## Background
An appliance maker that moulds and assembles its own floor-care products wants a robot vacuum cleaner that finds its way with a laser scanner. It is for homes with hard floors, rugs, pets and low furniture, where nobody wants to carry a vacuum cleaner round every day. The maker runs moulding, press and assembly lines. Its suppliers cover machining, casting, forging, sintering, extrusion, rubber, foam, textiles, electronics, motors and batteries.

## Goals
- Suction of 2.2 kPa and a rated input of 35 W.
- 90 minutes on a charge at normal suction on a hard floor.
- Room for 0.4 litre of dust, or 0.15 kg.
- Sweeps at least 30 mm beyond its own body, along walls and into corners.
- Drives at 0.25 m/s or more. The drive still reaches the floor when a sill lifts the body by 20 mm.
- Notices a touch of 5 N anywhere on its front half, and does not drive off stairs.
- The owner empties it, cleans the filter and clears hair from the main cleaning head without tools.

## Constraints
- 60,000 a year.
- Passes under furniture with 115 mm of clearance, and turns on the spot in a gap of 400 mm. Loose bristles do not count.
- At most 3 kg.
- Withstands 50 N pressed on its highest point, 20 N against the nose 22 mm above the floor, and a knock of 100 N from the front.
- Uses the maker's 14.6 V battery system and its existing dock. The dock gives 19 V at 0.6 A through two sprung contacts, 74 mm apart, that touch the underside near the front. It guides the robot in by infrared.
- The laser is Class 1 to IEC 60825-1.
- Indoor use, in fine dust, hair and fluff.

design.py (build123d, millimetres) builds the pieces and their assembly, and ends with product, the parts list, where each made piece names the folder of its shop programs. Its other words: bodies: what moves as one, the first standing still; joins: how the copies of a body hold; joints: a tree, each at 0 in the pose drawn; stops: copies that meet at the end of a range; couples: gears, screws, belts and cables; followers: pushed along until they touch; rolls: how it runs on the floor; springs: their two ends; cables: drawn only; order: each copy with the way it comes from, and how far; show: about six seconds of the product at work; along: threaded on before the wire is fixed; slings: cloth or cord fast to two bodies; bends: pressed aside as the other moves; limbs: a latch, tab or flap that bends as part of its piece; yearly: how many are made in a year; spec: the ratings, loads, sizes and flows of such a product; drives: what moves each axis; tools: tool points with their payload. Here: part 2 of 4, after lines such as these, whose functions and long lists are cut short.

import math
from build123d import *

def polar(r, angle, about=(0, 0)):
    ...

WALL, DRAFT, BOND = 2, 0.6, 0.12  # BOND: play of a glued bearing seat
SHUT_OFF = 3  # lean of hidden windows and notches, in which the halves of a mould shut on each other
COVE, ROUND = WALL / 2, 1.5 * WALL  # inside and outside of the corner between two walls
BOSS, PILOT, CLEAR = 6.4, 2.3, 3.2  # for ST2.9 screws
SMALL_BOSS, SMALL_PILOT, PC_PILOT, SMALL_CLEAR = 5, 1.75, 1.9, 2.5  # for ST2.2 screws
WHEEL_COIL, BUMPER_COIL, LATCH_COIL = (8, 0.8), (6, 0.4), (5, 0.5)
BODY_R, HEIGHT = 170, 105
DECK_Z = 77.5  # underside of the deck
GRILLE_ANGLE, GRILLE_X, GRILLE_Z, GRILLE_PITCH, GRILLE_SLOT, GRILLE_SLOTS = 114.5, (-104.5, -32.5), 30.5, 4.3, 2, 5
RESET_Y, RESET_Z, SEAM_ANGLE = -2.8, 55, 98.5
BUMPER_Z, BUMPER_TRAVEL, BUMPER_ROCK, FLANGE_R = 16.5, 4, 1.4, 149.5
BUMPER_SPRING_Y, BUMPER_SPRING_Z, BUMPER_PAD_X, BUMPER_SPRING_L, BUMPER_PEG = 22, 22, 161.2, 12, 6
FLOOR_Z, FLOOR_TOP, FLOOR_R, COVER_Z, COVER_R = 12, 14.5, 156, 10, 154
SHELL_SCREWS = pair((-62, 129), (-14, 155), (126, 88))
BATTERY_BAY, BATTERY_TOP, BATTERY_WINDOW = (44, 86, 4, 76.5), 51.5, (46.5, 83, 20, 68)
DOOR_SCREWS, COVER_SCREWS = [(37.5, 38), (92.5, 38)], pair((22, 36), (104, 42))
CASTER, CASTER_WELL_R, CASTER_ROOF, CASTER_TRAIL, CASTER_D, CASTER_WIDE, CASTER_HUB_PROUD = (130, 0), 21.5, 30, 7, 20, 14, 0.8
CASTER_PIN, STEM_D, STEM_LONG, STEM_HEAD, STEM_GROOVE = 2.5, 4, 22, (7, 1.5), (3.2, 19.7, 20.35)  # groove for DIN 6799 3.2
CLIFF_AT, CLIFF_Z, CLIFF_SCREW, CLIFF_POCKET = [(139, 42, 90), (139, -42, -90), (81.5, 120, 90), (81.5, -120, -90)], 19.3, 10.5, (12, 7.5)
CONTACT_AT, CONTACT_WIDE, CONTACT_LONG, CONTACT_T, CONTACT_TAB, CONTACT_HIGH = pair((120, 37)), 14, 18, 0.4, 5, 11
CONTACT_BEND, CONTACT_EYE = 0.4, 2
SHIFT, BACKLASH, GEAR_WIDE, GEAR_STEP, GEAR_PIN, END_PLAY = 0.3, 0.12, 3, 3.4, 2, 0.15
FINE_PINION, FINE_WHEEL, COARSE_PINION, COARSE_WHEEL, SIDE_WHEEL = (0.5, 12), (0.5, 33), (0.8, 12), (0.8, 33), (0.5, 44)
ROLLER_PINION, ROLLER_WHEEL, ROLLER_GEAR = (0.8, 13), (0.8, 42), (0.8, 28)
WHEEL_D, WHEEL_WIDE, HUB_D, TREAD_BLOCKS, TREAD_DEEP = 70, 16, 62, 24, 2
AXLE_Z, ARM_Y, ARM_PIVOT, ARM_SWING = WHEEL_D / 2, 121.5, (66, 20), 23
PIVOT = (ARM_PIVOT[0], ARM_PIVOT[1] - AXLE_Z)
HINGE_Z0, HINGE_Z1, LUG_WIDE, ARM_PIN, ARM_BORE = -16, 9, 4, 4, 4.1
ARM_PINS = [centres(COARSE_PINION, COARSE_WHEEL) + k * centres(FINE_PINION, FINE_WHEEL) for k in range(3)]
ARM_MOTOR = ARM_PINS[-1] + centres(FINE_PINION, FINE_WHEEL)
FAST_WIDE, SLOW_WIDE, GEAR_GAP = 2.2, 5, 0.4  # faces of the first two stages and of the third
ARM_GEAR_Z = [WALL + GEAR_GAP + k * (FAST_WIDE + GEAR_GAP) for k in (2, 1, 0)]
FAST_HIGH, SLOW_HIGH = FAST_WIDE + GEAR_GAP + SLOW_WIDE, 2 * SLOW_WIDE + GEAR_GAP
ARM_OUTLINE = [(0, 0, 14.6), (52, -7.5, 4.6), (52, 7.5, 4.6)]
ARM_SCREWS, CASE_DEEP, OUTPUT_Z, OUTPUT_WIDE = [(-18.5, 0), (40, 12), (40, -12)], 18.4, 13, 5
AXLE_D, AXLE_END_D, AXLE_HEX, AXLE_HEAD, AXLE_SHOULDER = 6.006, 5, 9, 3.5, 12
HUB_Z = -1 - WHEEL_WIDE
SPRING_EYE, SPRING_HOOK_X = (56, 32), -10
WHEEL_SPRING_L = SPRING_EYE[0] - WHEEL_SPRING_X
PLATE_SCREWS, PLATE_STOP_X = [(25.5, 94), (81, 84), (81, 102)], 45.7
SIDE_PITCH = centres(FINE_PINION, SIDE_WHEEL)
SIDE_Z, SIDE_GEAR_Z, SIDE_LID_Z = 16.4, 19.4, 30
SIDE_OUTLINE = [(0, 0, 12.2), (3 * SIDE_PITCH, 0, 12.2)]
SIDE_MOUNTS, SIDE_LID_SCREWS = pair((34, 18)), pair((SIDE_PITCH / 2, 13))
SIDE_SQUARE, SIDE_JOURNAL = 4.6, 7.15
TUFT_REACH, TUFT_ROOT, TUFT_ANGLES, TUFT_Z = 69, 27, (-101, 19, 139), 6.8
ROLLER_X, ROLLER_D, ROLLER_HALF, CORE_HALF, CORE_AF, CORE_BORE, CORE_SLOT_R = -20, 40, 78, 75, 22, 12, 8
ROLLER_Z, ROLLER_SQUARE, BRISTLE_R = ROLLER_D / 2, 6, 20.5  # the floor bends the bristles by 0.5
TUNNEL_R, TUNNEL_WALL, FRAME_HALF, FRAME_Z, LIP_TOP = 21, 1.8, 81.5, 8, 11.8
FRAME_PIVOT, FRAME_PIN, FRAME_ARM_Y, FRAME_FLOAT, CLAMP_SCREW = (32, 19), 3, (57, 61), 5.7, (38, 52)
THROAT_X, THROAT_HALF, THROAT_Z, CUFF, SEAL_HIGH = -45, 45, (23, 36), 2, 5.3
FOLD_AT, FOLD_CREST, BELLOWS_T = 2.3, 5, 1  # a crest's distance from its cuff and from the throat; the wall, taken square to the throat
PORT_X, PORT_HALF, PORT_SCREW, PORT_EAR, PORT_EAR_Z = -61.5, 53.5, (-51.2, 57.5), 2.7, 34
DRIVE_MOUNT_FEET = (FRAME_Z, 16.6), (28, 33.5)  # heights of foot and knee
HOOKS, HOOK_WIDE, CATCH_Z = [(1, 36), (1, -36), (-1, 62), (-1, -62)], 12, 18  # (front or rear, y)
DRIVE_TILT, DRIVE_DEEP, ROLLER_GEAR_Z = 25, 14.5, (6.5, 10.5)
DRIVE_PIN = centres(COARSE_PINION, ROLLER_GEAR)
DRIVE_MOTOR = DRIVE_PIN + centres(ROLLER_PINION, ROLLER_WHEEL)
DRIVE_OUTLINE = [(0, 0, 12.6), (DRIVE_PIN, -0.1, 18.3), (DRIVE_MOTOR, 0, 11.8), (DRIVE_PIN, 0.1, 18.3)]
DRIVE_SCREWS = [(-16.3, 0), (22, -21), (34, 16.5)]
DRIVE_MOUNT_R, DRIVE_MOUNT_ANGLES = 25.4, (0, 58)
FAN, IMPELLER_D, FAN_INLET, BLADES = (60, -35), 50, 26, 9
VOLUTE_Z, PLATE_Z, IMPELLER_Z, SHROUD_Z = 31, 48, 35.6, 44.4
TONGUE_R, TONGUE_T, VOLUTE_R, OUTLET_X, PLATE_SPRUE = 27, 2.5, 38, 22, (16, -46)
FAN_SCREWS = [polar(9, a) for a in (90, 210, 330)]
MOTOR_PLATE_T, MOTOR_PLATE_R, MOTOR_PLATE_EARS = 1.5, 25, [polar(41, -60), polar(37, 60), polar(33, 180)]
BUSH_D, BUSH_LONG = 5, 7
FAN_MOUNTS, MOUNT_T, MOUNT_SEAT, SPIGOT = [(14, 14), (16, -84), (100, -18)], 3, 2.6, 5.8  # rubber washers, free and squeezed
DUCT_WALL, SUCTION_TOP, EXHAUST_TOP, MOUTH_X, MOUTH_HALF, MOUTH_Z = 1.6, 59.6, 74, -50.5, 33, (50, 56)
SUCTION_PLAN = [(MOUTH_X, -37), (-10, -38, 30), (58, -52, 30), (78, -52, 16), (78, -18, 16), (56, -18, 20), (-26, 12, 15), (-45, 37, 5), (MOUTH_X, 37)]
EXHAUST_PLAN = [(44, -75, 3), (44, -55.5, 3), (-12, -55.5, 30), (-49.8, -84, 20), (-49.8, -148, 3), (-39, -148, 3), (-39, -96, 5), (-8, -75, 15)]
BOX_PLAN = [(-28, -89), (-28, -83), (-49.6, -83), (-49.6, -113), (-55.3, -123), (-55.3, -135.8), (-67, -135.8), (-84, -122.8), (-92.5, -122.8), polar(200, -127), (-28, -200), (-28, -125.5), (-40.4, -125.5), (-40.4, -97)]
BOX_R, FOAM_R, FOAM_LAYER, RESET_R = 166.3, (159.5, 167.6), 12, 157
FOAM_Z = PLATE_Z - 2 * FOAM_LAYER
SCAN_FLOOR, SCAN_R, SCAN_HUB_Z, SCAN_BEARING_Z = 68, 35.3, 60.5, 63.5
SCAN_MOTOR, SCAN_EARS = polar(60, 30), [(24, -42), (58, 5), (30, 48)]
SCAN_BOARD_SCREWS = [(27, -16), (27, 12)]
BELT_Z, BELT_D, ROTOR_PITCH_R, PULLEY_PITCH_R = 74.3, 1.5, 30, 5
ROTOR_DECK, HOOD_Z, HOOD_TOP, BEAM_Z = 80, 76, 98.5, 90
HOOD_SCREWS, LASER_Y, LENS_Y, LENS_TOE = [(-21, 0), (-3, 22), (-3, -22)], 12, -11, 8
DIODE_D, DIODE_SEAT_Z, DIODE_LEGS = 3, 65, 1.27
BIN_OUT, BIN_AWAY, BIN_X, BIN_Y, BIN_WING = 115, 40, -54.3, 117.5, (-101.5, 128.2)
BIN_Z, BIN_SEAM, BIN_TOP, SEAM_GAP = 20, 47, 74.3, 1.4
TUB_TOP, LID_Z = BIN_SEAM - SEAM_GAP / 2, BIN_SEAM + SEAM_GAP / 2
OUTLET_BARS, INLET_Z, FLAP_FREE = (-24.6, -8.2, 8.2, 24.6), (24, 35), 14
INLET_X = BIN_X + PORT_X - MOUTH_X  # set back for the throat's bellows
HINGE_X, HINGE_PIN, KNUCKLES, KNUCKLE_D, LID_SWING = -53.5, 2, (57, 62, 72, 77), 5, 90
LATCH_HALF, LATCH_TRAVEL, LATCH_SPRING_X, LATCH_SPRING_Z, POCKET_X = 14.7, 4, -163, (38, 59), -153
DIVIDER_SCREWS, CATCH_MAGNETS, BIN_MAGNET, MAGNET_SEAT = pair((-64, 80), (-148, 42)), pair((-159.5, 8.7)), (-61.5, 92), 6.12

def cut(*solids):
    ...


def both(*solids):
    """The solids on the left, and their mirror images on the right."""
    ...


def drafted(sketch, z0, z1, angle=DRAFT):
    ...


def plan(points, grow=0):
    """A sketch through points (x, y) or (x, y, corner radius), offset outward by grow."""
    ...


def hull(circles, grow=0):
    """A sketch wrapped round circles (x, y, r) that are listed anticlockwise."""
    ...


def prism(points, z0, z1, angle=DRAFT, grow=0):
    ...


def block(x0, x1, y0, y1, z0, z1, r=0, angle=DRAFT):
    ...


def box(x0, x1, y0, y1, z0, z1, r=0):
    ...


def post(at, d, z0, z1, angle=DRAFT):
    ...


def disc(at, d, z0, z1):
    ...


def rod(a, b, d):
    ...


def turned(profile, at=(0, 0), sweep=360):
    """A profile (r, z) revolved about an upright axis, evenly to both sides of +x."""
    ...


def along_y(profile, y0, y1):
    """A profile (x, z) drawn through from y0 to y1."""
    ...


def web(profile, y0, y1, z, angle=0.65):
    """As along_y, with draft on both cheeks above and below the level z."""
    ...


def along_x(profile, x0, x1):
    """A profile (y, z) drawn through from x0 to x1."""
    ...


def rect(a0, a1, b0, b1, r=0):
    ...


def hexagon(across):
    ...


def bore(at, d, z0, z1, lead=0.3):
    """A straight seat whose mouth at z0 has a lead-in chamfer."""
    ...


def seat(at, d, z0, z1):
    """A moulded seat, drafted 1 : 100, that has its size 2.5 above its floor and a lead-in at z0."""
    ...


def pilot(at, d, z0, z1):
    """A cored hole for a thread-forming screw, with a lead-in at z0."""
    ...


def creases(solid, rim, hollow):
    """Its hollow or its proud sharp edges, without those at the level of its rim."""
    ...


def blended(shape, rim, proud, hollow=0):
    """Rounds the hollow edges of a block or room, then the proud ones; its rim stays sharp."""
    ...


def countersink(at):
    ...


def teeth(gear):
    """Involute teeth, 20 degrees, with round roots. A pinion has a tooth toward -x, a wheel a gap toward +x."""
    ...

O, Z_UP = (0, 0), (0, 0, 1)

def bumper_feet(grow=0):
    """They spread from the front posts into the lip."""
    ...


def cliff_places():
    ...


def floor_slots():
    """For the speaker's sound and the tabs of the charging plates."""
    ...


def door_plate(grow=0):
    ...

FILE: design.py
def make_bottom_cover():
    left, (long, wide) = [(15, 72, 3), (89.3, 72), (89.3, 91, 3), (160, 91)], CLIFF_POCKET
    with BuildPart() as cover:
        add(prism([(x, -y, *r) for x, y, *r in left] + left[::-1], COVER_Z, FLOOR_Z, 0))
        add(disc(O, 2 * COVER_R, COVER_Z, FLOOR_Z), mode=Mode.INTERSECT)
        cut(*door_plate(0.3), disc(CASTER, 2 * CASTER_WELL_R, COVER_Z, FLOOR_Z), *[Pos(-back, 0) * foot for foot in bumper_feet(0.8) for back in (0, BUMPER_TRAVEL)])
        cut(*[place * s for place in cliff_places()[:2] for s in (box(-long / 2, long / 2, -wide / 2, wide / 2, COVER_Z, FLOOR_Z, 0.5), box(-8.2, 8.2, -5.7, 5.7, FLOOR_Z - 0.6, FLOOR_Z, 1.5))])
        cut(*floor_slots(), *[countersink(p) for p in COVER_SCREWS], *[disc(p, 12, COVER_Z, FLOOR_Z) for p in SHELL_SCREWS[4:]])
    return cover.part


def make_battery_door():
    x0, x1, y0, y1 = BATTERY_BAY
    with BuildPart() as door:
        add(door_plate())
        add(block(x0 + 0.3, x1 - 0.3, y0 + 0.3, y1 - 0.3, FLOOR_Z, FLOOR_Z + 1.5, 2, 8))  # locating rim
        cut(box(x0 + 1.8, x1 - 1.8, y0 + 1.3, y1 - 1.8, FLOOR_Z, FLOOR_Z + 2), *[countersink(p) for p in DOOR_SCREWS])
    return door.part


def make_battery_pad():
    with BuildPart() as pad:
        add(box(-15, 15, -30, 30, 0, 4, 3))
    return pad.part


def wheel_plate():
    x, z = ARM_PIVOT
    outline = [(20, 78.5, 3), (86.5, 78.5, 3), (86.5, 108, 3), (75.5, 110, 3), (75.5, 133.3, 3), (61, 141, 3), (PLATE_STOP_X, 141), (PLATE_STOP_X, 121.2), (38, 121.2), (38, 101, 3), (20, 101, 3)]
    lug = [(x - 5.5, FLOOR_Z), (x + 5.5, FLOOR_Z), (x + 4.3, z + 4.5, 4.3), (x - 4.3, z + 4.5, 4.3)]
    inner, outer = ARM_Y + HINGE_Z0 - 0.25, ARM_Y + HINGE_Z1 + 0.25
    with BuildPart() as plate:
        add([prism(outline, COVER_Z, FLOOR_Z, 0), block(x + 4.8, x + 6.6, 82, outer + LUG_WIDE, FLOOR_Z, z + 2)])  # the rib ties the lugs together and locates it in the well
        fillet(creases(plate.solid(), COVER_Z, True).filter_by(Axis.Y).sort_by(Axis.X)[0], COVE)  # on the side that is free of the well's wall
        add([web(lug, inner - LUG_WIDE, inner, FLOOR_Z), web(lug, outer, outer + LUG_WIDE, FLOOR_Z)])
        cut(rod((x, 90, z), (x, 145, z), ARM_PIN), *[countersink(p) for p in PLATE_SCREWS])
    return plate.part


def make_left_wheel_plate():
    return wheel_plate()


def make_right_wheel_plate():
    return mirror(wheel_plate(), Plane.XZ)


def make_charging_plate():
    half, t, r = CONTACT_LONG / 2 + CONTACT_BEND, CONTACT_T, CONTACT_BEND
    section = [(-half - t, CONTACT_HIGH), (-half - t, 0, r + t), (half + t, 0, r + t), (half + t, CONTACT_HIGH), (half, CONTACT_HIGH), (half, t, r), (-half, t, r), (-half, CONTACT_HIGH)]
    with BuildPart() as plate:
        add([along_x(section, -CONTACT_TAB / 2, CONTACT_TAB / 2), box(-CONTACT_WIDE / 2, CONTACT_WIDE / 2, 0.6 - CONTACT_LONG / 2, CONTACT_LONG / 2 - 0.6, 0, t, 1.5)])
        cut(rod((0, -12, CONTACT_HIGH - 2.2), (0, 12, CONTACT_HIGH - 2.2), CONTACT_EYE))  # solder eyes
    return plate.part


def make_cliff_window():
    with BuildPart() as window:
        add(box(-8, 8, -5.5, 5.5, 0, 0.5, 1.5))
    return window.part


# Caster
def fork_windows():
    """Over the noses of its two spring fingers; they taper both ways."""
    x, cheek = -CASTER_TRAIL, CASTER_WIDE / 2
    return both(web([(x + 0.7, CASTER_D / 2 - 1.1), (x + 2, CASTER_D / 2 + 0.2), (x + 2.8, 25), (x - 0.15, 25)], cheek - 0.85, cheek + 4.65, 25, SHUT_OFF))


def make_caster_fork():
    """The pin lies in open seats behind two spring fingers, so that the owner pulls the roller out to clear it of hair."""
    x, z, r, cheek = -CASTER_TRAIL, CASTER_D / 2, CASTER_PIN / 2, CASTER_WIDE / 2 + 0.2
    bearer = web([(x - 9, 22), (x + 0.58, 22), (x + 0.7, z - 1.1), (x + 0.65, 7), (x - 3.5, 7, 1.5)], cheek, cheek + 3.4, 22)
    finger = web([(x + 2.64, 22), (x + 4.9, 22), (x + 3.7, 7), (x + 1.9, 7), (x + 0.78, z - 1.3), (x + 0.78, z - 1), (x + 2, z + 0.22)], cheek, cheek + 2.6, 22)
    with BuildPart() as fork:
        add(turned([(0, 24), (20, 24, 2.5), (20.2, 10), (18.6, 10), (18.3, 22, COVE), (0, 22)]))
        add([post(O, 8.5, 24, CASTER_ROOF - 0.8), *both(bearer)])
        cut(bore(O, 3.95, 22, CASTER_ROOF), *fork_windows(), along_y([(x - r - 0.3, 6), (x + 1, 6), (x + 1, z + r), (x - r, z + r, r - 0.02), (x - r, z - 1.5)], -9.2, 9.2))
        add(both(finger))
    return fork.part


def make_caster_roller():
    """Only its hub touches the fork: the rim stands back, so that the gate's vestige on it runs free."""
    r, half, rim = CASTER_D / 2, CASTER_WIDE / 2, CASTER_WIDE / 2 - CASTER_HUB_PROUD
    with BuildPart() as roller:
        with BuildSketch(Plane.XZ):
            with BuildLine():
                ThreePointArc((r - 1.2, -rim), (r, 0), (r - 1.2, rim))
                Polyline((r - 1.2, rim), (r - 3, rim), (r - 3.1, 1), (3.3, 1), (3.2, half), (1.35, half), (1.35, -half), (3.2, -half), (3.3, -1), (r - 3.1, -1), (r - 3, -rim), (r - 1.2, -rim))
            make_face()
        revolve(axis=Axis.Z)
    return roller.part


def make_caster_stem():
    r, (head, high), (groove, z0, z1) = STEM_D / 2, STEM_HEAD, STEM_GROOVE
    with BuildPart() as stem:
        add(turned([(0, 0), (head / 2, 0, 0.4), (head / 2, high), (r, high), (r, STEM_LONG - 0.4), (r - 0.4, STEM_LONG), (0, STEM_LONG)]))
        cut(turned(rect(groove / 2, r, z0, z1)))
    return stem.part


# Gears
def cluster(wheel, pinion, pinion_top, pin=GEAR_PIN, wide=GEAR_WIDE):
    with BuildPart() as gear:
        extrude(teeth(wheel), wide, Z_UP)
        extrude(teeth(pinion), pinion_top, Z_UP)
        cut(bore(O, pin + 0.12, 0, pinion_top, 0.2))
    return gear.part


def pinion(gear, wide, shaft):
    with BuildPart() as part:
        extrude(teeth(gear), wide, Z_UP)
        cut(bore(O, shaft, 0, wide, 0.2))
    return part.part


def make_motor_pinion():
    return pinion(FINE_PINION, 4, 2)


def make_roller_pinion():
    return pinion(ROLLER_PINION, 7.5, 2.3)


def make_wheel_cluster():
    return cluster(FINE_WHEEL, FINE_PINION, FAST_HIGH, wide=FAST_WIDE)


def make_last_cluster():
    with BuildPart() as gear:
        add(cluster(FINE_WHEEL, COARSE_PINION, SLOW_HIGH, wide=SLOW_WIDE))
        cut(turned([(2.7, 0), (2.8, 3), (5.3, 3), (5.4, 0)]), post(O, GEAR_PIN + 0.8, 0, 2.5, 2))
    return gear.part


def make_side_cluster():
    return cluster(SIDE_WHEEL, FINE_PINION, GEAR_WIDE + GEAR_STEP)


def make_roller_cluster():
    return cluster(ROLLER_WHEEL, COARSE_PINION, 7.6, 3)


def make_output_gear():
    with BuildPart() as gear:
        extrude(teeth(COARSE_WHEEL), OUTPUT_WIDE, Z_UP)
        cut(turned([(4.6, 0), (4.7, 1.3), (9.7, 1.3), (9.8, 0)]), turned([(4.6, OUTPUT_WIDE), (4.7, OUTPUT_WIDE - 1.3), (9.7, OUTPUT_WIDE - 1.3), (9.8, OUTPUT_WIDE)]))
        add(disc(O, 8, AXLE_SHOULDER - OUTPUT_Z, 0))
        cut(bore(O, AXLE_END_D - 0.05, AXLE_SHOULDER - OUTPUT_Z, OUTPUT_WIDE))
    return gear.part


def make_side_output():
    half = SIDE_SQUARE / 2
    with BuildPart() as gear:
        add(drafted(teeth(SIDE_WHEEL), SIDE_GEAR_Z, SIDE_GEAR_Z + GEAR_WIDE, 0))
        add([post(O, SIDE_JOURNAL, SIDE_GEAR_Z, 11), block(-half, half, -half, half, 11, 7.4, 0.4), post(O, 4.2, SIDE_GEAR_Z + GEAR_WIDE, SIDE_LID_Z - END_PLAY), disc(O, 2.5, SIDE_LID_Z - END_PLAY, SIDE_LID_Z + WALL)])
        cut(pilot(O, SMALL_PILOT, 7.4, SIDE_GEAR_Z + 1))
    return gear.part


def make_roller_gear():
    """Its square socket flares, so that the roller can tilt 10 degrees out of the frame and be drawn off."""
    half = ROLLER_SQUARE / 2 + 0.22
    with BuildPart() as gear:
        add(drafted(teeth(ROLLER_GEAR), *ROLLER_GEAR_Z, 0))
        add(turned([(0, 0.4), (5.7, 0.4), (6.02, 0.7), (6.02, 6), (7, 6), (7, 6.5), (0, 6.5)]))  # seat for a 6801 bearing
        cut(box(-half, half, -half, half, 0, 9.2), block(-half - 0.55, half + 0.55, -half - 0.55, half + 0.55, 0.4, 4, 1.5, 10))
    return gear.part


# Wheel modules
def gear_case():
    with BuildPart() as case:
        neck = [(48, -4, 9.5), (*PIVOT, 4.3)]  # a walled cell that carries the pivot
        add(drafted(hull(neck), 0, HINGE_Z1))
        cut(drafted(hull(neck, -2.6), HINGE_Z1, WALL))
        add(drafted(hull(ARM_OUTLINE, WALL), 0, CASE_DEEP))
        cut(blended(drafted(hull(ARM_OUTLINE), CASE_DEEP, WALL), CASE_DEEP, 0.6))  # the cove clears the heads of the motor's screws
        add([post(p, SMALL_BOSS + 0.3, 0, CASE_DEEP) for p in ARM_SCREWS] + [post(O, 17, WALL, AXLE_SHOULDER), post(PIVOT, 8.8, 0, HINGE_Z1), post(PIVOT, 8.8, 0, HINGE_Z0)])
        add([post((x, 0), 4.4, WALL, z - END_PLAY) for x, z in zip(ARM_PINS, ARM_GEAR_Z)])
        cut(seat(O, 13, 0, 5), seat(O, 13, AXLE_SHOULDER, 7), disc(O, 11.6, 0, AXLE_SHOULDER))  # seats for two 686 bearings
        cut(disc((ARM_MOTOR, 0), 6.5, 0, WALL), *[disc((ARM_MOTOR, y), 3.2, 0, WALL) for y in (8.5, -8.5)], disc(PIVOT, ARM_BORE, HINGE_Z0, HINGE_Z1))
        cut(*[bore((x, 0), GEAR_PIN + 0.03, z - END_PLAY, 1.2, 0.2) for x, z in zip(ARM_PINS, ARM_GEAR_Z)], *[pilot(p, SMALL_PILOT, CASE_DEEP, 3) for p in ARM_SCREWS])
    return case.part


def gear_cover():
    top, (x, y) = CASE_DEEP + WALL, SPRING_EYE
    ends = [ARM_GEAR_Z[0] + SLOW_HIGH, *(z + FAST_HIGH for z in ARM_GEAR_Z[1:])]
    with BuildPart() as cover:
        add([drafted(hull(ARM_OUTLINE, WALL - 0.2), CASE_DEEP, top, 0), disc(ARM_SCREWS[0], 6.4, CASE_DEEP, top), drafted(hull([(50, 8, 6), (x, y, 4)]), CASE_DEEP, top, 0)])
        lip = drafted(hull(ARM_OUTLINE, -0.15), CASE_DEEP, CASE_DEEP - 1.5, 5) - drafted(hull(ARM_OUTLINE, -1.4), CASE_DEEP - 2, CASE_DEEP, 0)
        add((lip & box(8, 60, -20, 20, 0, top)) - [disc(p, 6, 0, top) for p in ARM_SCREWS])  # lapped joint
        add([post((px, 0), 4.4, CASE_DEEP, z + END_PLAY) for px, z in zip(ARM_PINS, ends)] + [post((x - 2.5, y - 1.5), 3, CASE_DEEP, 10)])  # the peg works the drop switch
        cut(*[bore((px, 0), GEAR_PIN + 0.05, z + END_PLAY, top - 1, 0.2) for px, z in zip(ARM_PINS, ends)], *[disc(p, SMALL_CLEAR, CASE_DEEP, top) for p in ARM_SCREWS], disc((x + 0.8, y + 0.5), 2.5, CASE_DEEP, top))
    return cover.part


def make_right_gear_case():
    return gear_case()


def make_left_gear_case():
    return mirror(gear_case(), Plane.XZ)


def make_right_gear_cover():
    return gear_cover()


def make_left_gear_cover():
    return mirror(gear_cover(), Plane.XZ)


def make_wheel_hub():
    r, middle, outer = HUB_D / 2, HUB_Z + WHEEL_WIDE / 2, HUB_Z + WHEEL_WIDE
    with BuildPart() as hub:
        add(turned([(0, HUB_Z), (6.8, HUB_Z), (6.9, HUB_Z + 5), (6.9, middle - 1), (r - 2.3, middle - 1), (r - 2.1, HUB_Z), (r - 0.4, HUB_Z), (r, middle), (r - 0.4, outer), (r - 2.1, outer), (r - 2.3, middle + 1), (5.6, middle + 1), (5.4, outer), (4, outer), (4, 0), (0, 0)]))
        add([Rot(0, 0, a) * block(5, r - 1.5, -0.7, 0.7, middle, z) for a in range(0, 360, 60) for z in (HUB_Z + 1.5, outer - 1.5)])  # spokes
        cut(*[disc(polar(19.5, a), 12, HUB_Z, 0) for a in range(30, 360, 60)])
        cut(seat(O, AXLE_D + 0.03, HUB_Z + AXLE_HEAD, 0), prism(hexagon(AXLE_HEX + 0.15), HUB_Z, HUB_Z + AXLE_HEAD))
    return hub.part


def make_tyre():
    r, middle, outer = HUB_D / 2, HUB_Z + WHEEL_WIDE / 2, HUB_Z + WHEEL_WIDE
    tread, pitch = WHEEL_D / 2, 360 / TREAD_BLOCKS
    with BuildPart() as tyre:
        add(turned([(r - 0.4, HUB_Z), (tread - 0.8, HUB_Z), (tread, HUB_Z + 0.8), (tread, outer - 0.8), (tread - 0.8, outer), (r - 0.4, outer), (r, middle)]))
        cut(*[Rot(0, 0, pitch * (k + row + 0.25)) * box(tread - TREAD_DEEP, tread + 1, -1.5, 1.5, middle, z) for k in range(TREAD_BLOCKS) for row, z in ((0, HUB_Z), (0.5, outer))])
    return tyre.part


def make_axle():
    """The reduced end is knurled for the output gear; the knurl's ridges are left out."""
    end = OUTPUT_Z + OUTPUT_WIDE
    with BuildPart() as axle:
        add(turned([(0, HUB_Z + AXLE_HEAD), (AXLE_D / 2, HUB_Z + AXLE_HEAD), (AXLE_D / 2, AXLE_SHOULDER - 0.9), (AXLE_END_D / 2, AXLE_SHOULDER), (AXLE_END_D / 2, end - 0.4), (AXLE_END_D / 2 - 0.4, end), (0, end)]))
        add(prism(hexagon(AXLE_HEX), HUB_Z, HUB_Z + AXLE_HEAD, 0))
    return axle.part


def coil(outer, wire, long):
    with BuildPart() as spring:
        add(turned(rect(outer / 2 - wire, outer / 2, 0, long)))
    return spring.part


def make_wheel_spring():
    return coil(*WHEEL_COIL, WHEEL_SPRING_L)


def make_bumper_spring():
    return coil(*BUMPER_COIL, BUMPER_SPRING_L)


def make_latch_spring():
    return coil(*LATCH_COIL, LATCH_SPRING_Z[1] - LATCH_SPRING_Z[0])


# Side brushes
def make_side_case():
    floor = SIDE_Z + 1.6
    with BuildPart() as case:
        add([drafted(hull(SIDE_OUTLINE, 1.8), SIDE_Z, SIDE_LID_Z), post(O, 12, SIDE_Z, FLOOR_Z)])
        cut(blended(drafted(hull(SIDE_OUTLINE), SIDE_LID_Z, floor), SIDE_LID_Z, COVE))
        add([post(p, SMALL_BOSS + 0.2, SIDE_Z, SIDE_LID_Z) for p in SIDE_LID_SCREWS] + [post(O, 11, floor, SIDE_GEAR_Z - END_PLAY)])
        add([post(((k + 1) * SIDE_PITCH, 0), 4.4, floor, SIDE_GEAR_Z + k * GEAR_STEP - END_PLAY) for k in (0, 1)])
        cut(seat(O, SIDE_JOURNAL + 0.1, SIDE_GEAR_Z - END_PLAY, FLOOR_Z), *[bore(((k + 1) * SIDE_PITCH, 0), GEAR_PIN + 0.03, SIDE_GEAR_Z + k * GEAR_STEP - END_PLAY, SIDE_Z + 1, 0.2) for k in (0, 1)])
        cut(*[pilot(p, SMALL_PILOT, SIDE_LID_Z, floor + 1) for p in SIDE_LID_SCREWS])
    return case.part


def make_side_lid():
    top, motor = SIDE_LID_Z + WALL, 3 * SIDE_PITCH
    ends = [SIDE_GEAR_Z + GEAR_WIDE + k * GEAR_STEP + END_PLAY for k in (1, 2)]
    with BuildPart() as lid:
        add([drafted(hull(SIDE_OUTLINE, 1.7), SIDE_LID_Z, top, 0), *[disc(p, 6.4, SIDE_LID_Z, top) for p in SIDE_LID_SCREWS], drafted(hull([(*p, 4) for p in SIDE_MOUNTS]), SIDE_LID_Z, top, 0)])
        add([post(((k + 1) * SIDE_PITCH, 0), 4.4, SIDE_LID_Z, z) for k, z in enumerate(ends)])
        cut(*[bore(((k + 1) * SIDE_PITCH, 0), GEAR_PIN + 0.05, z, top - 0.55, 0.2) for k, z in enumerate(ends)], bore(O, 2.7, SIDE_LID_Z, top), disc((motor, 0), 6.1, SIDE_LID_Z, top))
        cut(*[disc((motor, y), 2.2, SIDE_LID_Z, top) for y in (8.5, -8.5)], *[disc(p, SMALL_CLEAR, SIDE_LID_Z, top) for p in SIDE_LID_SCREWS], *[disc(p, CLEAR, SIDE_LID_Z, top) for p in SIDE_MOUNTS])
    return lid.part


def make_side_brush():
    half = SIDE_SQUARE / 2 + 0.05
    with BuildPart() as hub:
        add(turned([(0, 11), (8.5, 11), (10, 8.2), (10.1, 4), (0, 4)]))
        add([Rot(0, 0, a) * prism([(8, -3.5), (TUFT_ROOT, -3), (TUFT_ROOT, 3), (8, 3.5)], 4, TUFT_Z + 1.3) for a in TUFT_ANGLES])
        cut(box(-half, half, -half, half, 7.4, 11), disc(O, SMALL_CLEAR, 4, 11), post(O, 5.5, 4, 5.8), turned([(4.8, 4), (4.9, 9), (7.4, 9), (8.2, 4)]))
        cut(*[Rot(0, 0, a) * box(12, TUFT_ROOT + 1, -1.7, 1.7, TUFT_Z - 1.3, TUFT_Z + 2) for a in TUFT_ANGLES])
    return hub.part


def make_tuft():
    with BuildPart() as tuft:
        add(box(12, TUFT_ROOT + 0.5, -1.7, 1.7, TUFT_Z - 1.3, TUFT_Z + 1.3))
        add(Solid.make_loft([Wire.make_rect(wide, high, Plane((x, 0, z), x_dir=(0, 1, 0), z_dir=(1, 0, 0))) for x, z, wide, high in ((TUFT_ROOT + 0.5, TUFT_Z, 3.4, 2.6), (34, 5.8, 6.5, 2.4), (TUFT_REACH, 0.8, 14, 1.6))], True))
        cut(*[prism([(40, 0.55 * y - 0.05), (TUFT_REACH + 1, y - 0.25), (TUFT_REACH + 1, y + 0.25), (40, 0.55 * y + 0.05)], 0, 10, 0) for y in (-5, -3, -1, 1, 3, 5)])
    return tuft.part


def ring(outer, inner, thick):
    with BuildPart() as washer:
        Cylinder(outer / 2, thick, align=(Align.CENTER, Align.CENTER, Align.MIN))
        Hole(inner / 2)
    return washer.part


def make_felt_washer():
    return ring(15, 6.8, 1)


# Brush module
def tunnel(grow, half):
    r = TUNNEL_R + grow
    return rod((ROLLER_X, -half, ROLLER_Z), (ROLLER_X, half, ROLLER_Z), 2 * r) - box(-60, 20, -90, 90, -10, ROLLER_Z) + along_y([(ROLLER_X - r - 0.15, FRAME_Z), (ROLLER_X + r + 0.15, FRAME_Z), (ROLLER_X + r, ROLLER_Z), (ROLLER_X - r, ROLLER_Z)], -half, half)


def end_slot(wide, y0, y1):
    return along_y([(ROLLER_X - wide / 2 - 0.1, 0), (ROLLER_X + wide / 2 + 0.1, 0), (ROLLER_X + wide / 2, ROLLER_Z + wide / 2, wide / 2 - 0.1), (ROLLER_X - wide / 2, ROLLER_Z + wide / 2, wide / 2 - 0.1)], y0, y1)


def frame_slots():
    return [end_slot(20.2, FRAME_HALF - 3, FRAME_HALF + 1), end_slot(12.2, -FRAME_HALF - 1, 3 - FRAME_HALF)]


def drive_mounts():
    return [polar(DRIVE_MOUNT_R, a, (ROLLER_X, ROLLER_Z)) for a in DRIVE_MOUNT_ANGLES]


def on_wall(end, r0, r1):
    """The x limits of a feature between r0 and r1 ahead of the roller (end 1) or behind it (-1)."""
    return sorted((ROLLER_X + end * r0, ROLLER_X + end * r1))


def throat_outline(grow=0):
    return rect(-THROAT_HALF - grow, THROAT_HALF + grow, THROAT_Z[0] - grow, THROAT_Z[1] + grow, 2 + grow)


def arm_underside():
    """From the tunnel's wall to the eye of the pivot; the foot is the frame's lower stop."""
    px, pz = FRAME_PIVOT
    return [(0, FRAME_Z), (3.2, FRAME_Z), (5, 16), (9.5, 16), (10, FLOOR_TOP), (13, FLOOR_TOP), (13.5, 16), (px - 5, 16), (px - 4, pz - 4), (px + 4, pz - 4, 3.9)]


def mount_underside(x, foot, knee):
    return [(x - 8, foot), (x - 2.3, foot), (x - 1.8, knee), (x + 3.2, knee + 0.4)]


def make_brush_frame():
    (px, pz), (y0, y1) = FRAME_PIVOT, FRAME_ARM_Y
    with BuildPart() as frame:
        add([tunnel(TUNNEL_WALL, FRAME_HALF), along_x(throat_outline(WALL), THROAT_X, ROLLER_X)])
        add(both(web([*arm_underside(), (px + 4, pz + 4, 3.9), (px - 4, pz + 4), (px - 5, 21.8), (0, 21.8)], y0 - 0.1, y1 + 0.1, FRAME_Z)))  # arms
        for (x, z), (foot, knee) in zip(drive_mounts(), DRIVE_MOUNT_FEET):
            add(along_y([*mount_underside(x, foot, knee), (x + 3.1, z + 3.2, 3), (x - 8, z + 3.2, 3)], FRAME_HALF - 11, FRAME_HALF))
        add([block(*on_wall(end, TUNNEL_R, 24.6), y - HOOK_WIDE / 2, y + HOOK_WIDE / 2, FRAME_Z, CATCH_Z) for end, y in HOOKS])
        cut(blended(tunnel(0, FRAME_HALF) & block(-60, 20, 2 - FRAME_HALF, FRAME_HALF - 2, 0, 50), FRAME_Z, COVE), *frame_slots())
        cut(Location(Plane.YZ) * prism(throat_outline(0.1), THROAT_X, ROLLER_X - 8))
        cut(along_x([(1 - FRAME_HALF, FRAME_Z), (3 - FRAME_HALF, FRAME_Z), (3 - FRAME_HALF, FRAME_Z + 6)], ROLLER_X - 10, ROLLER_X + 10))  # lead-in for the bearing cap
        cut(rod((px, -70, pz), (px, 70, pz), FRAME_PIN), *[Location((x, FRAME_HALF, z), (90, 0, 0)) * pilot(O, PILOT, 0, 9.5) for x, z in drive_mounts()])
    return frame.part


def hook_web(profile, end, y):
    """A profile (distance from the roller, z) as wide as a hook, which tapers for the pin that forms its barb."""
    return web([(ROLLER_X + end * r, z) for r, z in profile], y - HOOK_WIDE / 2 + 1, y + HOOK_WIDE / 2 - 1, FRAME_Z, SHUT_OFF)


def guard_windows():
    pin = [(23.2, FRAME_Z), (25.2, FRAME_Z), (25.2, CATCH_Z + 0.75), (23.9, CATCH_Z + 0.75)]
    return [hook_web(pin, end, y) for end, y in HOOKS]

def make_brush_guard():
    """Its hooks have 40 degree barbs, so that a finger under its tab peels it off for a change of the roller."""
    low = FRAME_Z - 2.2
    with BuildPart() as guard:
        add(along_y([(ROLLER_X - 26.3, low), (ROLLER_X + 23, low), (ROLLER_X + 26.3, low + 1), (ROLLER_X + 26.3, FRAME_Z), (ROLLER_X - 26.3, FRAME_Z)], -FRAME_HALF, FRAME_HALF - 0.2))
        cut(block(ROLLER_X - 17.3, ROLLER_X + 17.3, -ROLLER_HALF - 0.5, ROLLER_HALF + 0.5, FRAME_Z, low, 2, 5))
        add(block(ROLLER_X - 5.8, ROLLER_X + 5.8, -FRAME_HALF, 1.8 - FRAME_HALF, FRAME_Z, ROLLER_Z - 6))  # traps the bearing cap
        add(box(ROLLER_X - 9, ROLLER_X + 9, -FRAME_HALF - 7, 1 - FRAME_HALF, low, FRAME_Z, 2))  # finger tab
        add([block(*on_wall(-1, 24.8, 26.3), y0, y1, FRAME_Z, LIP_TOP) for y0, y1 in ((-55, 55), (69, CORE_HALF), (-CORE_HALF, -69))])  # land for the floor lip
        for end, y in HOOKS:
            hook = [(24.8, FRAME_Z), (26.3, FRAME_Z), (25.9, CATCH_Z + 3.5), (24.9, CATCH_Z + 3.5), (23.9, CATCH_Z + 1.2), (23.9, CATCH_Z + 0.75), (24.65, CATCH_Z - 0.15)]
            add(hook_web(hook, end, y))
        cut(*[box(*on_wall(end, 23, 24.8), y - HOOK_WIDE / 2 + 1, y + HOOK_WIDE / 2 - 1, 0, FRAME_Z) for end, y in HOOKS])
    return guard.part


def strip(long, wide, thick):
    with BuildPart() as piece:
        add(box(-long / 2, long / 2, 0, wide, 0, thick, 0.5))
    return piece.part


def make_floor_lip():
    return strip(2 * CORE_HALF, LIP_TOP - 0.5, 1)


def make_roller_blade():
    return strip(2 * CORE_HALF, ROLLER_D / 2 - 0.1 - CORE_SLOT_R, 2)


def core_outline():
    """A hexagon with a slot in each side: 2 wide for a blade, 3 wide for a bristle strip."""
    points, flat = [], CORE_AF / 2
    for k in range(6):
        half = 1.5 if k % 2 else 1
        points += [tuple(Vector(x, y).rotate(Axis.Z, 60 * k))[:2] for x, y in ((flat, -flat / math.sqrt(3)), (flat, -half), (CORE_SLOT_R, -half), (CORE_SLOT_R, half), (flat, half))]
    return points


def make_roller_core():
    with BuildPart() as core:
        add(prism(core_outline(), -CORE_HALF, CORE_HALF, 0))
        cut(prism(hexagon(CORE_BORE), -CORE_HALF, CORE_HALF, 0))
    return core.part


def make_bristle_strip():
    with BuildPart() as row:
        add(box(CORE_SLOT_R, CORE_AF / 2 + 0.5, -1.5, 1.5, -CORE_HALF, CORE_HALF))
        add([Solid.make_cone(1.1, 2, BRISTLE_R - CORE_AF / 2 - 0.5, Plane((CORE_AF / 2 + 0.5, 0, z), z_dir=(1, 0, 0))) for z in range(-72, 73, 6)])
    return row.part


def roller_end():
    """A flange on z = 0 with a hexagon plug beneath it."""
    return [post(O, 30, 0, ROLLER_HALF - CORE_HALF - 0.5, 1), prism(hexagon(CORE_BORE - 0.1), 0, -10)]


def make_drive_end():
    half, neck = ROLLER_SQUARE / 2, FRAME_HALF - CORE_HALF - 0.2
    with BuildPart() as end:
        add([*roller_end(), disc(O, 13, 0, neck - 2.4), disc(O, 7.5, 0, neck), block(-half, half, -half, half, neck, neck + 8.7, 1.2)])
        chamfer(end.faces().sort_by(Axis.Z)[-1].edges(), 0.5)
        cut(post(O, 7.5, -10, 0), post(O, 2.6, 0, neck + 3))
    return end.part


def make_idle_end():
    with BuildPart() as end:
        add([*roller_end(), disc(O, 6.2, 0, FRAME_HALF - CORE_HALF - 2.3)])
        cut(post(O, 7.5, -10, -3.5), bore(O, 3, FRAME_HALF - CORE_HALF - 2.3, -2))
    return end.part


def make_bearing_cap():
    """z = 0 is the inner face of the frame's end wall."""
    with BuildPart() as cap:
        add([prism([(-6, -6), (6, -6), (6, 6, 5.9), (-6, 6, 5.9)], -0.3, 4.5), box(-8, 8, -5.8, 8, -1.5, -0.3, 2)])
        cut(along_x([(6.3, -0.3), (8.1, -1), (8.1, -0.3)], -9, 9))  # lead-in
        cut(bore(O, 6.95, -1.5, 3), disc(O, 5.5, 0, 3.5))  # seat for a 683 bearing
    return cap.part


def drive_mount_holes():
    return [polar(DRIVE_MOUNT_R, DRIVE_TILT - a) for a in DRIVE_MOUNT_ANGLES]


def make_drive_case():
    with BuildPart() as case:
        add([drafted(hull(DRIVE_OUTLINE, WALL), 0, DRIVE_DEEP), post(O, 20, 0, -1.6)])
        cut(drafted(hull(DRIVE_OUTLINE), DRIVE_DEEP, WALL))
        add([post(p, SMALL_BOSS + 0.2, 0, DRIVE_DEEP) for p in DRIVE_SCREWS] + [post(O, 25.6, WALL, 6), post((DRIVE_PIN, 0), 7.4, WALL, 6.1)])
        cut(seat(O, 21 + BOND, 6, 1), disc(O, 17, 0, 6), disc(O, 10, -2, 0), bore((DRIVE_PIN, 0), 3.03, 6.1, 1.2))  # seat for a 6801 bearing
        cut(disc((DRIVE_MOTOR, 0), 10.1, 0, WALL), *[disc((DRIVE_MOTOR, y), 2.8, 0, WALL) for y in (8, -8)], *[disc(p, CLEAR, 0, WALL) for p in drive_mount_holes()])
        cut(*[pilot(p, SMALL_PILOT, DRIVE_DEEP, 3) for p in DRIVE_SCREWS])
    return case.part


def make_drive_cover():
    top = DRIVE_DEEP + WALL
    with BuildPart() as cover:
        add([drafted(hull(DRIVE_OUTLINE, WALL - 0.2), DRIVE_DEEP, top, 0), *[disc(p, 6, DRIVE_DEEP, top) for p in DRIVE_SCREWS], post((DRIVE_PIN, 0), 7, DRIVE_DEEP, DRIVE_DEEP - 0.5)])
        cut(bore((DRIVE_PIN, 0), 3.05, DRIVE_DEEP - 0.5, top - 1), *[disc(p, SMALL_CLEAR, DRIVE_DEEP, top) for p in DRIVE_SCREWS])
    return cover.part


def make_pivot_clamp():
    """The pin's axis is the origin; it serves on both sides."""
    reach = CLAMP_SCREW[0] - FRAME_PIVOT[0]
    half = FRAME_ARM_Y[0] - 0.3 - CLAMP_SCREW[1]
    with BuildPart() as clamp:
        add(block(-3.3, reach + 3.5, -half, half, 0, 3.2, 1))
        cut(rod((0, -6, 0), (0, 6, 0), 3.2), disc((reach, 0), CLEAR, 0, 4))
    return clamp.part


def folded(half, z, stations, r=2):
    """A rubber sleeve round an opening; stations are (length, inner offset, outer offset)."""
    def skin(side):
        rims = [Pos(0, 0, s[0]) * plan(rect(-half - s[side], half + s[side], z[0] - s[side], z[1] + s[side], r + s[side])).wires()[0] for s in stations]
        return Solid.make_loft(rims, True)

    with BuildPart() as sleeve:
        add(skin(2))
        cut(skin(1))
    return sleeve.part


def port_gasket(half, z):
    """One fold of 40 Shore A on a foot. The bin presses it in by 0.8 to 1.4, with about 2 N."""
    return folded(half, z, [(0, 0.4, 1.6), (0.5, 0.4, 1.6), (2.4, 2.4, 3.6), (4.3, 0.3, 1.6), (4.4, 0.2, 2), (SEAL_HIGH, 0.2, 2)])


def make_throat_gasket():
    return port_gasket(THROAT_HALF, THROAT_Z)


def make_suction_gasket():
    return port_gasket(MOUTH_HALF, MOUTH_Z)


def make_throat_bellows():
    """TPE of 25 Shore A, 0.6 thick in the folds; the middle one comes down to the throat. Its primed cuffs are glued over the collars of port and frame with cyanoacrylate.

    It is moulded as it sits with the frame down, and nothing rubs as that floats.
    """
    long = THROAT_X - PORT_X - WALL + CUFF
    half = [(0, WALL), (CUFF, WALL), (CUFF + FOLD_AT, FOLD_CREST)]
    folds = [*half, (long / 2, 0), *((long - at, out) for at, out in half[::-1])]
    return folded(THROAT_HALF, THROAT_Z, [(at, out, out + BELLOWS_T) for at, out in folds])


def make_throat_port():
    """Fixed on the chassis, it carries the seal for the bin. Its x is the robot's y and its y the height; z = 0 faces the bin."""
    (x, y), low, high = PORT_SCREW, THROAT_Z[0] - 4, THROAT_Z[1] + 4
    along = x - PORT_X
    with BuildPart() as port:
        add([block(-PORT_HALF, PORT_HALF, low, high, along - PORT_EAR, z) for z in (0, along + PORT_EAR)])
        add(block(-y - 3, y + 3, PORT_EAR_Z, PORT_EAR_Z + WALL, along - PORT_EAR, along + PORT_EAR))
        cut(block(WALL - PORT_HALF, PORT_HALF - WALL, 0, 60, along + PORT_EAR, WALL))
        add(prism(throat_outline(WALL), WALL, WALL + CUFF, 0))
        cut(prism(throat_outline(), WALL + CUFF, 0), *[rod((side * y, PORT_EAR_Z, along), (side * y, high, along), SMALL_CLEAR) for side in (1, -1)])
    return port.part


# Blower and ducts
def volute_plan(grow=0):
    """A spiral of three arcs, clockwise from the tongue, and its outlet channel."""
    def wall(angle):
        return polar(TONGUE_R + (VOLUTE_R - TONGUE_R) * (225 - angle) / 315, angle, FAN)

    with BuildSketch() as sketch:
        with BuildLine():
            arc = ThreePointArc(wall(225), wall(172.5), wall(120))
            for end in (15, -90):
                arc = TangentArc(arc @ 1, wall(end), tangent=arc % 1)
            Polyline(wall(-90), (OUTLET_X, wall(-90)[1]), (OUTLET_X, wall(225)[1] - TONGUE_T), (wall(225)[0], wall(225)[1] - TONGUE_T), wall(225))
        make_face()
        fillet(sketch.vertices().sort_by_distance((*wall(-90), 0))[0], 20)
        if grow:
            offset(amount=grow)
    return sketch.sketch


def plate_ears():
    return [(FAN[0] + x, FAN[1] + y) for x, y in MOTOR_PLATE_EARS]


def make_volute():
    with BuildPart() as volute:
        add([blended(drafted(volute_plan(WALL), PLATE_Z, VOLUTE_Z), PLATE_Z, 1.5, COVE), *[post(p, SMALL_BOSS + 0.6, PLATE_Z, VOLUTE_Z) for p in plate_ears()]])
        cut(blended(drafted(volute_plan(), PLATE_Z, VOLUTE_Z + WALL), PLATE_Z, COVE, COVE), disc(FAN, 2 * MOTOR_PLATE_R - 6, VOLUTE_Z, VOLUTE_Z + WALL))
        cut(*[pilot(p, SMALL_PILOT, VOLUTE_Z, PLATE_Z - WALL) for p in plate_ears()])
    return volute.part


def make_motor_plate():
    """It is the volute's floor under the impeller, so the air stream carries off the motor's heat."""
    with BuildPart() as plate:
        add(drafted(hull([circle for ear in MOTOR_PLATE_EARS for circle in ((*ear, 4), (0, 0, MOTOR_PLATE_R))]), 0, MOTOR_PLATE_T, 0))
        cut(disc(O, 8.1, 0, MOTOR_PLATE_T), *[disc(p, 2.8, 0, MOTOR_PLATE_T) for p in FAN_SCREWS], *[disc(p, SMALL_CLEAR, 0, MOTOR_PLATE_T) for p in MOTOR_PLATE_EARS])
    return plate.part


def box_plan(grow=0, r=BOX_R):
    """The exhaust box: a deep leg between bay and wheel arch, and a plenum behind the right grille."""
    with BuildSketch() as sketch:
        add(plan(BOX_PLAN, grow))
        Circle(r, mode=Mode.INTERSECT)
    return sketch.sketch


def box_room():
    return blended(drafted(box_plan(-DUCT_WALL, BOX_R + 3), PLATE_Z, FOAM_Z), PLATE_Z, DUCT_WALL / 2, 1.5 * DUCT_WALL)


def box_reach():
    """The cone on which the plenum's mouth lies."""
    return post(O, 2 * BOX_R, PLATE_Z, FOAM_Z - DUCT_WALL, SHUT_OFF)


def make_exhaust_box():
    with BuildPart() as exhaust:
        add(blended(drafted(box_plan(0, BOX_R + 8), PLATE_Z, FOAM_Z - DUCT_WALL), PLATE_Z, 1.5 * DUCT_WALL, DUCT_WALL / 2))
        add(box_reach(), mode=Mode.INTERSECT)
        cut(box_room())
        add([Rot(0, 0, a) * block(FOAM_R[0] - 3, FOAM_R[0], -0.8, 0.8, FOAM_Z, PLATE_Z - 3) for a in (-103, -110, -117, -124)])  # they back the foam
    return exhaust.part


def make_exhaust_foam():
    """Two layers fill the plenum's mouth and lie against the shell."""
    with BuildPart() as layer:
        add(drafted(box_plan(-DUCT_WALL - 0.1, FOAM_R[1]), 0, FOAM_LAYER, 0))
        cut(disc(O, 2 * FOAM_R[0], 0, FOAM_LAYER))
    return layer.part


def make_duct_plate():
    """Cover of the volute and the exhaust box, and floor of both ducts; its tongues locate them for the ultrasonic welder."""
    top = PLATE_Z + WALL
    tongues = [(prism(outline, top, top + 1, 5, -DUCT_WALL - 0.1) - prism(outline, top, top + 1, 0, -DUCT_WALL - 1.4)) & box(-44, front, -80, 40, top, top + 1) for outline, front in ((SUCTION_PLAN, 40), (EXHAUST_PLAN, 20))]
    tongues += [(drafted(volute_plan(-0.1), PLATE_Z, PLATE_Z - 1, 0) - drafted(volute_plan(-1.4), PLATE_Z, PLATE_Z - 1, 0)) & box(44, 110, -80, 10, 0, top)]
    tongues += [(blended(drafted(box_plan(-DUCT_WALL - 0.1), PLATE_Z, PLATE_Z - 1, 0), PLATE_Z, 0.7) - drafted(box_plan(-DUCT_WALL - 1.4), PLATE_Z, PLATE_Z - 1, 0)) & box(x0, x1, -142, -120, 0, top) for x0, x1 in ((-80, -58), (-37, -25))]
    drop = drafted(box_plan(-DUCT_WALL), PLATE_Z, top, 0) & prism(EXHAUST_PLAN, PLATE_Z, top, 0, -DUCT_WALL)
    reset = Rot(0, 0, -GRILLE_ANGLE) * Pos(RESET_R, RESET_Y)
    with BuildPart() as plate:
        add([drafted(volute_plan(WALL + 0.5), PLATE_Z, top, 0), prism(SUCTION_PLAN, PLATE_Z, top, 0), prism(EXHAUST_PLAN, PLATE_Z, top, 0), box(-12, 40, -60, -30, PLATE_Z, top), drafted(box_plan(), PLATE_Z, top, 0)])
        add([drafted(hull([(x, y, 5.5), (*root, 7)]), PLATE_Z, top, 0) for (x, y), root in zip(FAN_MOUNTS, ((12, -8), (16, -68), (84, -25)))])
        add([*tongues, reset * block(-2, 5, -4.7, 4.7, top, RESET_Z + 3, 1), post(PLATE_SPRUE, 4, PLATE_Z, PLATE_Z - 1)])
        cut(*[reset * s for s in (box(0, 3.5, -3, 3, RESET_Z - 3, 60), box(0, 0.8, -3, 3, top, 60), box(3, 6, -2, 2, RESET_Z - 2, 60))])  # the reset switch slides into it
        cut(drop, bore(FAN, FAN_INLET, top, PLATE_Z, 1), box(OUTLET_X + 1, 41, -72, -58, PLATE_Z, top, 2), *[disc(p, SPIGOT + 0.8, PLATE_Z, top) for p in FAN_MOUNTS])
    return plate.part


def duct(outline, top, edge, *mouths):
    rim = PLATE_Z + WALL
    with BuildPart() as hood:
        add(blended(prism(outline, rim, top), rim, edge))
        cut(blended(prism(outline, rim, top - DUCT_WALL, grow=-DUCT_WALL), rim, DUCT_WALL / 2), *mouths)
    return hood.part


def suction_mouth():
    return block(MOUTH_X - 1, MOUTH_X + 3, -MOUTH_HALF, MOUTH_HALF, MOUTH_Z[1], MOUTH_Z[0], angle=-SHUT_OFF)


def make_suction_duct():
    return duct(SUCTION_PLAN, SUCTION_TOP, 1, suction_mouth())


def make_exhaust_duct():
    return duct(EXHAUST_PLAN, EXHAUST_TOP, 1.5 * DUCT_WALL)


def make_impeller_bush():
    """A bought insert; its crossed knurl is left out."""
    r, bore_r = BUSH_D / 2, 1.49
    with BuildPart() as bush:
        add(turned([(bore_r + 0.2, 0), (r, 0), (r, BUSH_LONG), (bore_r, BUSH_LONG), (bore_r, 0.3)]))
    return bush.part


def make_impeller():
    """Moulded round a brass bush. With the shroud welded on, it is balanced to G6.3 by nibbling the rim; the notches are left out."""
    r = IMPELLER_D / 2
    with BuildSketch() as blade:
        with BuildLine():
            ThreePointArc(polar(11.5, 0), polar(18, 33), polar(r - 0.2, 55))
            Line(polar(r - 0.2, 55), polar(r - 0.2, 59))
            ThreePointArc(polar(r - 0.2, 59), polar(18, 39), polar(11.5, 9))
            Line(polar(11.5, 9), polar(11.5, 0))
        make_face()
    with BuildPart() as impeller:
        add(turned([(0, IMPELLER_Z), (r, IMPELLER_Z), (r, IMPELLER_Z + 1.4), (7, IMPELLER_Z + 1.4), (4.6, IMPELLER_Z + 3.5), (4.1, IMPELLER_Z + BUSH_LONG), (0, IMPELLER_Z + BUSH_LONG)]))
        add([Rot(0, 0, k * 360 / BLADES) * drafted(blade.sketch, IMPELLER_Z + 1.4, SHROUD_Z, 1.2) for k in range(BLADES)])
        cut(disc(O, BUSH_D, IMPELLER_Z, IMPELLER_Z + BUSH_LONG))
    return impeller.part


def make_shroud():
    """Its rim centres it on the blades for the ultrasonic welder."""
    r, eye = IMPELLER_D / 2, FAN_INLET / 2
    with BuildPart() as shroud:
        add(turned([(eye + 0.6, SHROUD_Z), (r - 0.33, SHROUD_Z), (r - 0.15, SHROUD_Z - 0.8), (r + 0.8, SHROUD_Z - 0.8), (r + 0.8, SHROUD_Z + 1.3), (eye + 2.2, SHROUD_Z + 1.3), (eye + 1.3, PLATE_Z - 0.5), (eye, PLATE_Z - 0.5), (eye, SHROUD_Z + 0.6)]))
    return shroud.part


def make_rubber_mount():
    return ring(10.5, SPIGOT, MOUNT_T)


# Scanner
def make_scanner_base():
    top, rim = SCAN_FLOOR + WALL, SCAN_BEARING_Z + 7
    outline = [(0, 0, SCAN_R), (*SCAN_MOTOR, 14)]
    with BuildPart() as base:
        add([drafted(hull(outline), SCAN_FLOOR, DECK_Z - 0.3), *[drafted(hull([(x, y, 4.5), (0.6 * x, 0.6 * y, 9)]), SCAN_FLOOR, top, 0) for x, y in SCAN_EARS]])
        cut(blended(drafted(hull(outline, -1.7), DECK_Z - 0.3, top), DECK_Z - 0.3, COVE))
        add(turned([(0, SCAN_HUB_Z), (17.9, SCAN_HUB_Z), (18, SCAN_FLOOR, COVE), (20, SCAN_FLOOR), (20, top), (18, top), (17.99, rim), (0, rim)]))  # hub
        add([post(p, SMALL_BOSS, SCAN_FLOOR, SCAN_FLOOR - 4) for p in SCAN_BOARD_SCREWS])
        cut(seat(O, 32 + BOND, rim, SCAN_BEARING_Z), disc(O, 29.5, SCAN_HUB_Z + 1.5, rim))  # seat for a 6804 bearing
        add(post(O, 6, SCAN_HUB_Z + 1.5, rim))  # carries the coil
        cut(disc(O, DIODE_D + 0.05, SCAN_HUB_Z, rim), bore(O, DIODE_D + 1, SCAN_HUB_Z, DIODE_SEAT_Z), disc(SCAN_MOTOR, 6.1, SCAN_FLOOR, top), *[disc(polar(8.5, a, SCAN_MOTOR), 2.2, SCAN_FLOOR, top) for a in (120, 300)])
        cut(*[disc(p, CLEAR, SCAN_FLOOR, top) for p in SCAN_EARS], *[pilot(p, SMALL_PILOT, SCAN_FLOOR - 4, top) for p in SCAN_BOARD_SCREWS], box(18.6, 26.6, -2.4, 2.4, SCAN_FLOOR, top), disc((0, 6), 2.5, SCAN_HUB_Z, SCAN_HUB_Z + 2))
    return base.part


def lens_place():
    return Location((8, LENS_Y, BEAM_Z), (0, 0, LENS_TOE))


def make_scanner_rotor():
    shoulder, skirt, deck = SCAN_BEARING_Z + 7, ROTOR_PITCH_R - BELT_D / 2, ROTOR_DECK - WALL
    flange = BELT_Z - BELT_D / 2 - 0.1
    with BuildPart() as rotor:
        add(turned([(8, SCAN_BEARING_Z), (9.6, SCAN_BEARING_Z), (9.9, SCAN_BEARING_Z + 0.3), (9.97, shoulder), (11.2, shoulder), (11.3, deck, COVE), (skirt - 1.9, deck, COVE), (skirt - 1.8, flange - 1.2), (skirt + 2, flange - 1.2), (skirt + 2, flange - 0.3), (skirt, flange), (skirt, HOOD_Z), (skirt - 0.1, ROTOR_DECK), (0, ROTOR_DECK), (0, deck), (7.85, deck)]))
        crown = turned([(21.9, deck), (22, 73), (23.2, 73), (23.3, deck)], sweep=20)
        tooth, index = ((crown & prism([polar(18, -half), polar(26, -half), polar(26, half), polar(18, half)], deck, 72)).solid() for half in (6, 3))
        add([index, *[Rot(0, 0, 24 * k) * tooth for k in range(1, 15)]])
        add([post(p, SMALL_BOSS + 0.4, ROTOR_DECK, HOOD_TOP - 1.5) for p in HOOD_SCREWS])
        add([block(x - 1, x + 1, LASER_Y - 5, LASER_Y + 5, ROTOR_DECK, BEAM_Z) for x in (10, 19)] + [lens_place() * block(x - 1, x + 1, -8, 8, ROTOR_DECK - BEAM_Z, 0) for x in (4, 11)])
        cut(rod((0, LASER_Y, BEAM_Z), (25, LASER_Y, BEAM_Z), 6.05), lens_place() * rod((0, 0, 0), (15, 0, 0), 12.05), *[pilot(p, SMALL_PILOT, HOOD_TOP - 1.5, ROTOR_DECK + 2) for p in HOOD_SCREWS])
        cut(bore(O, DIODE_D + 0.05, ROTOR_DECK, deck, 0.15), disc((0, -6.5), 2.5, deck, ROTOR_DECK))  # for the data LED on the axis, and the coil's wires
    return rotor.part


def hood_eyes():
    return [rod((15, y, BEAM_Z), (34, y, BEAM_Z), d) for y, d in ((LASER_Y, 6), (LENS_Y + 3, 11))]


def make_scanner_hood():
    inner = ROTOR_PITCH_R - BELT_D / 2 + 0.15
    with BuildPart() as hood:
        add(turned([(0, HOOD_TOP), (inner + 1.4, HOOD_TOP, 2), (inner + 1.7, HOOD_Z), (inner, HOOD_Z), (inner - 0.25, HOOD_TOP - 1.5, 0.8), (0, HOOD_TOP - 1.5)]))
        cut(*hood_eyes(), *[disc(p, SMALL_CLEAR, HOOD_TOP - 2, HOOD_TOP) for p in HOOD_SCREWS])
    return hood.part


def make_scanner_pulley():
    floor = PULLEY_PITCH_R - BELT_D / 2
    with BuildPart() as pulley:
        add(turned([(0, -2.3), (floor + 1.6, -2.3), (floor + 1.6, -1.2), (floor, -0.75), (floor, 0.75), (floor + 1.6, 1.2), (floor + 1.6, 2.3), (0, 2.3)]))
        cut(bore(O, 2, -2.3, 2.3, 0.2))
    return pulley.part


# Bin
def bin_plan(grow=0):
    x, y = BIN_WING
    left = [(BIN_X, BIN_Y, 10), (x, BIN_Y), (x - 20, 2 * y - BIN_Y), (-180, 2 * y - BIN_Y)]
    with BuildSketch() as sketch:
        add(plan([(a, -b, *r) for a, b, *r in left[::-1]] + left))
        Circle(BODY_R, mode=Mode.INTERSECT)
        if grow:
            offset(amount=grow, kind=Kind.INTERSECTION)
    return sketch.sketch


def hinge_rod(y0, y1, d):
    return both(rod((HINGE_X, y0, BIN_SEAM), (HINGE_X, y1, BIN_SEAM), d))


def tub_inlet():
    return along_x(rect(-THROAT_HALF + 1, THROAT_HALF - 1, *INLET_Z, 2), INLET_X - 2.6, INLET_X + 1)


def make_bin_tub():
    a, b, c, d = KNUCKLES
    floor = BIN_Z + WALL

    def lead_in(grow):
        return both(along_x([(BIN_Y - 8 - grow, BIN_Z - 1), (BIN_Y + 1, BIN_Z - 1), (BIN_Y + 1, BIN_Z + 8 + grow)], -77 - grow, BIN_X + 1))

    def recess(grow):
        """Room for the throat port."""
        half = PORT_HALF + 1 + grow
        return block(INLET_X - grow, 0, -half, half, TUB_TOP - WALL + grow, BIN_Z - 1, 1 + grow, -DRAFT)

    with BuildPart() as tub:
        add(drafted(bin_plan(), TUB_TOP, BIN_Z))
        cut(*lead_in(0), blended(recess(0), BIN_Z - 1, 0.8))
        room = drafted(bin_plan(-WALL), TUB_TOP, floor) - lead_in(2.8) - recess(WALL)
        lands = both(block(BIN_X - 3.9, BIN_X - 1, a - 2, d + 2, floor, TUB_TOP))  # for the gasket behind the hinges
        cut(blended(room - block(-175, POCKET_X + WALL, -LATCH_HALF - 2.5, LATCH_HALF + 2.5, floor, TUB_TOP) - lands, TUB_TOP, COVE))
        cut(blended(block(-175, POCKET_X, -LATCH_HALF - 0.5, LATCH_HALF + 0.5, TUB_TOP, floor) & room, TUB_TOP, COVE))
        add(both(Rot(0, 0, 153) * block(BODY_R - 7, BODY_R - 1.5, -0.9, 0.9, floor, TUB_TOP - 1)) + [post(p, 9.4, floor, TUB_TOP - 2) for p in CATCH_MAGNETS])
        cut(*[disc(p, MAGNET_SEAT, TUB_TOP - 5, TUB_TOP) for p in CATCH_MAGNETS], *[post(p, 5, TUB_TOP - 5, floor) for p in CATCH_MAGNETS], tub_inlet(), *hinge_rod(b, c, KNUCKLE_D + 0.8))
        for y0, y1 in ((a, b), (c, d)):  # knuckles; their noses stop the open lid
            add(hinge_rod(y0, y1, KNUCKLE_D) + both(along_y([(BIN_X - 1.5, BIN_SEAM - 4.5), (HINGE_X + 5.5, BIN_SEAM - 1), (HINGE_X + 5.5, BIN_SEAM + 0.8), (HINGE_X, BIN_SEAM + 0.8), (BIN_X - 1.5, BIN_SEAM - 1)], y0, y1)))
        cut(*hinge_rod(a - 1, d + 1, HINGE_PIN))
    return tub.part


def lid_outlets():
    edges = [-MOUTH_HALF - 0.75, *OUTLET_BARS, MOUTH_HALF + 0.75]
    return [box(BIN_X - 3.3, BIN_X + 1, y0 + 0.75, y1 - 0.75, MOUTH_Z[0], MOUTH_Z[1] - 0.1) for y0, y1 in zip(edges, edges[1:])]
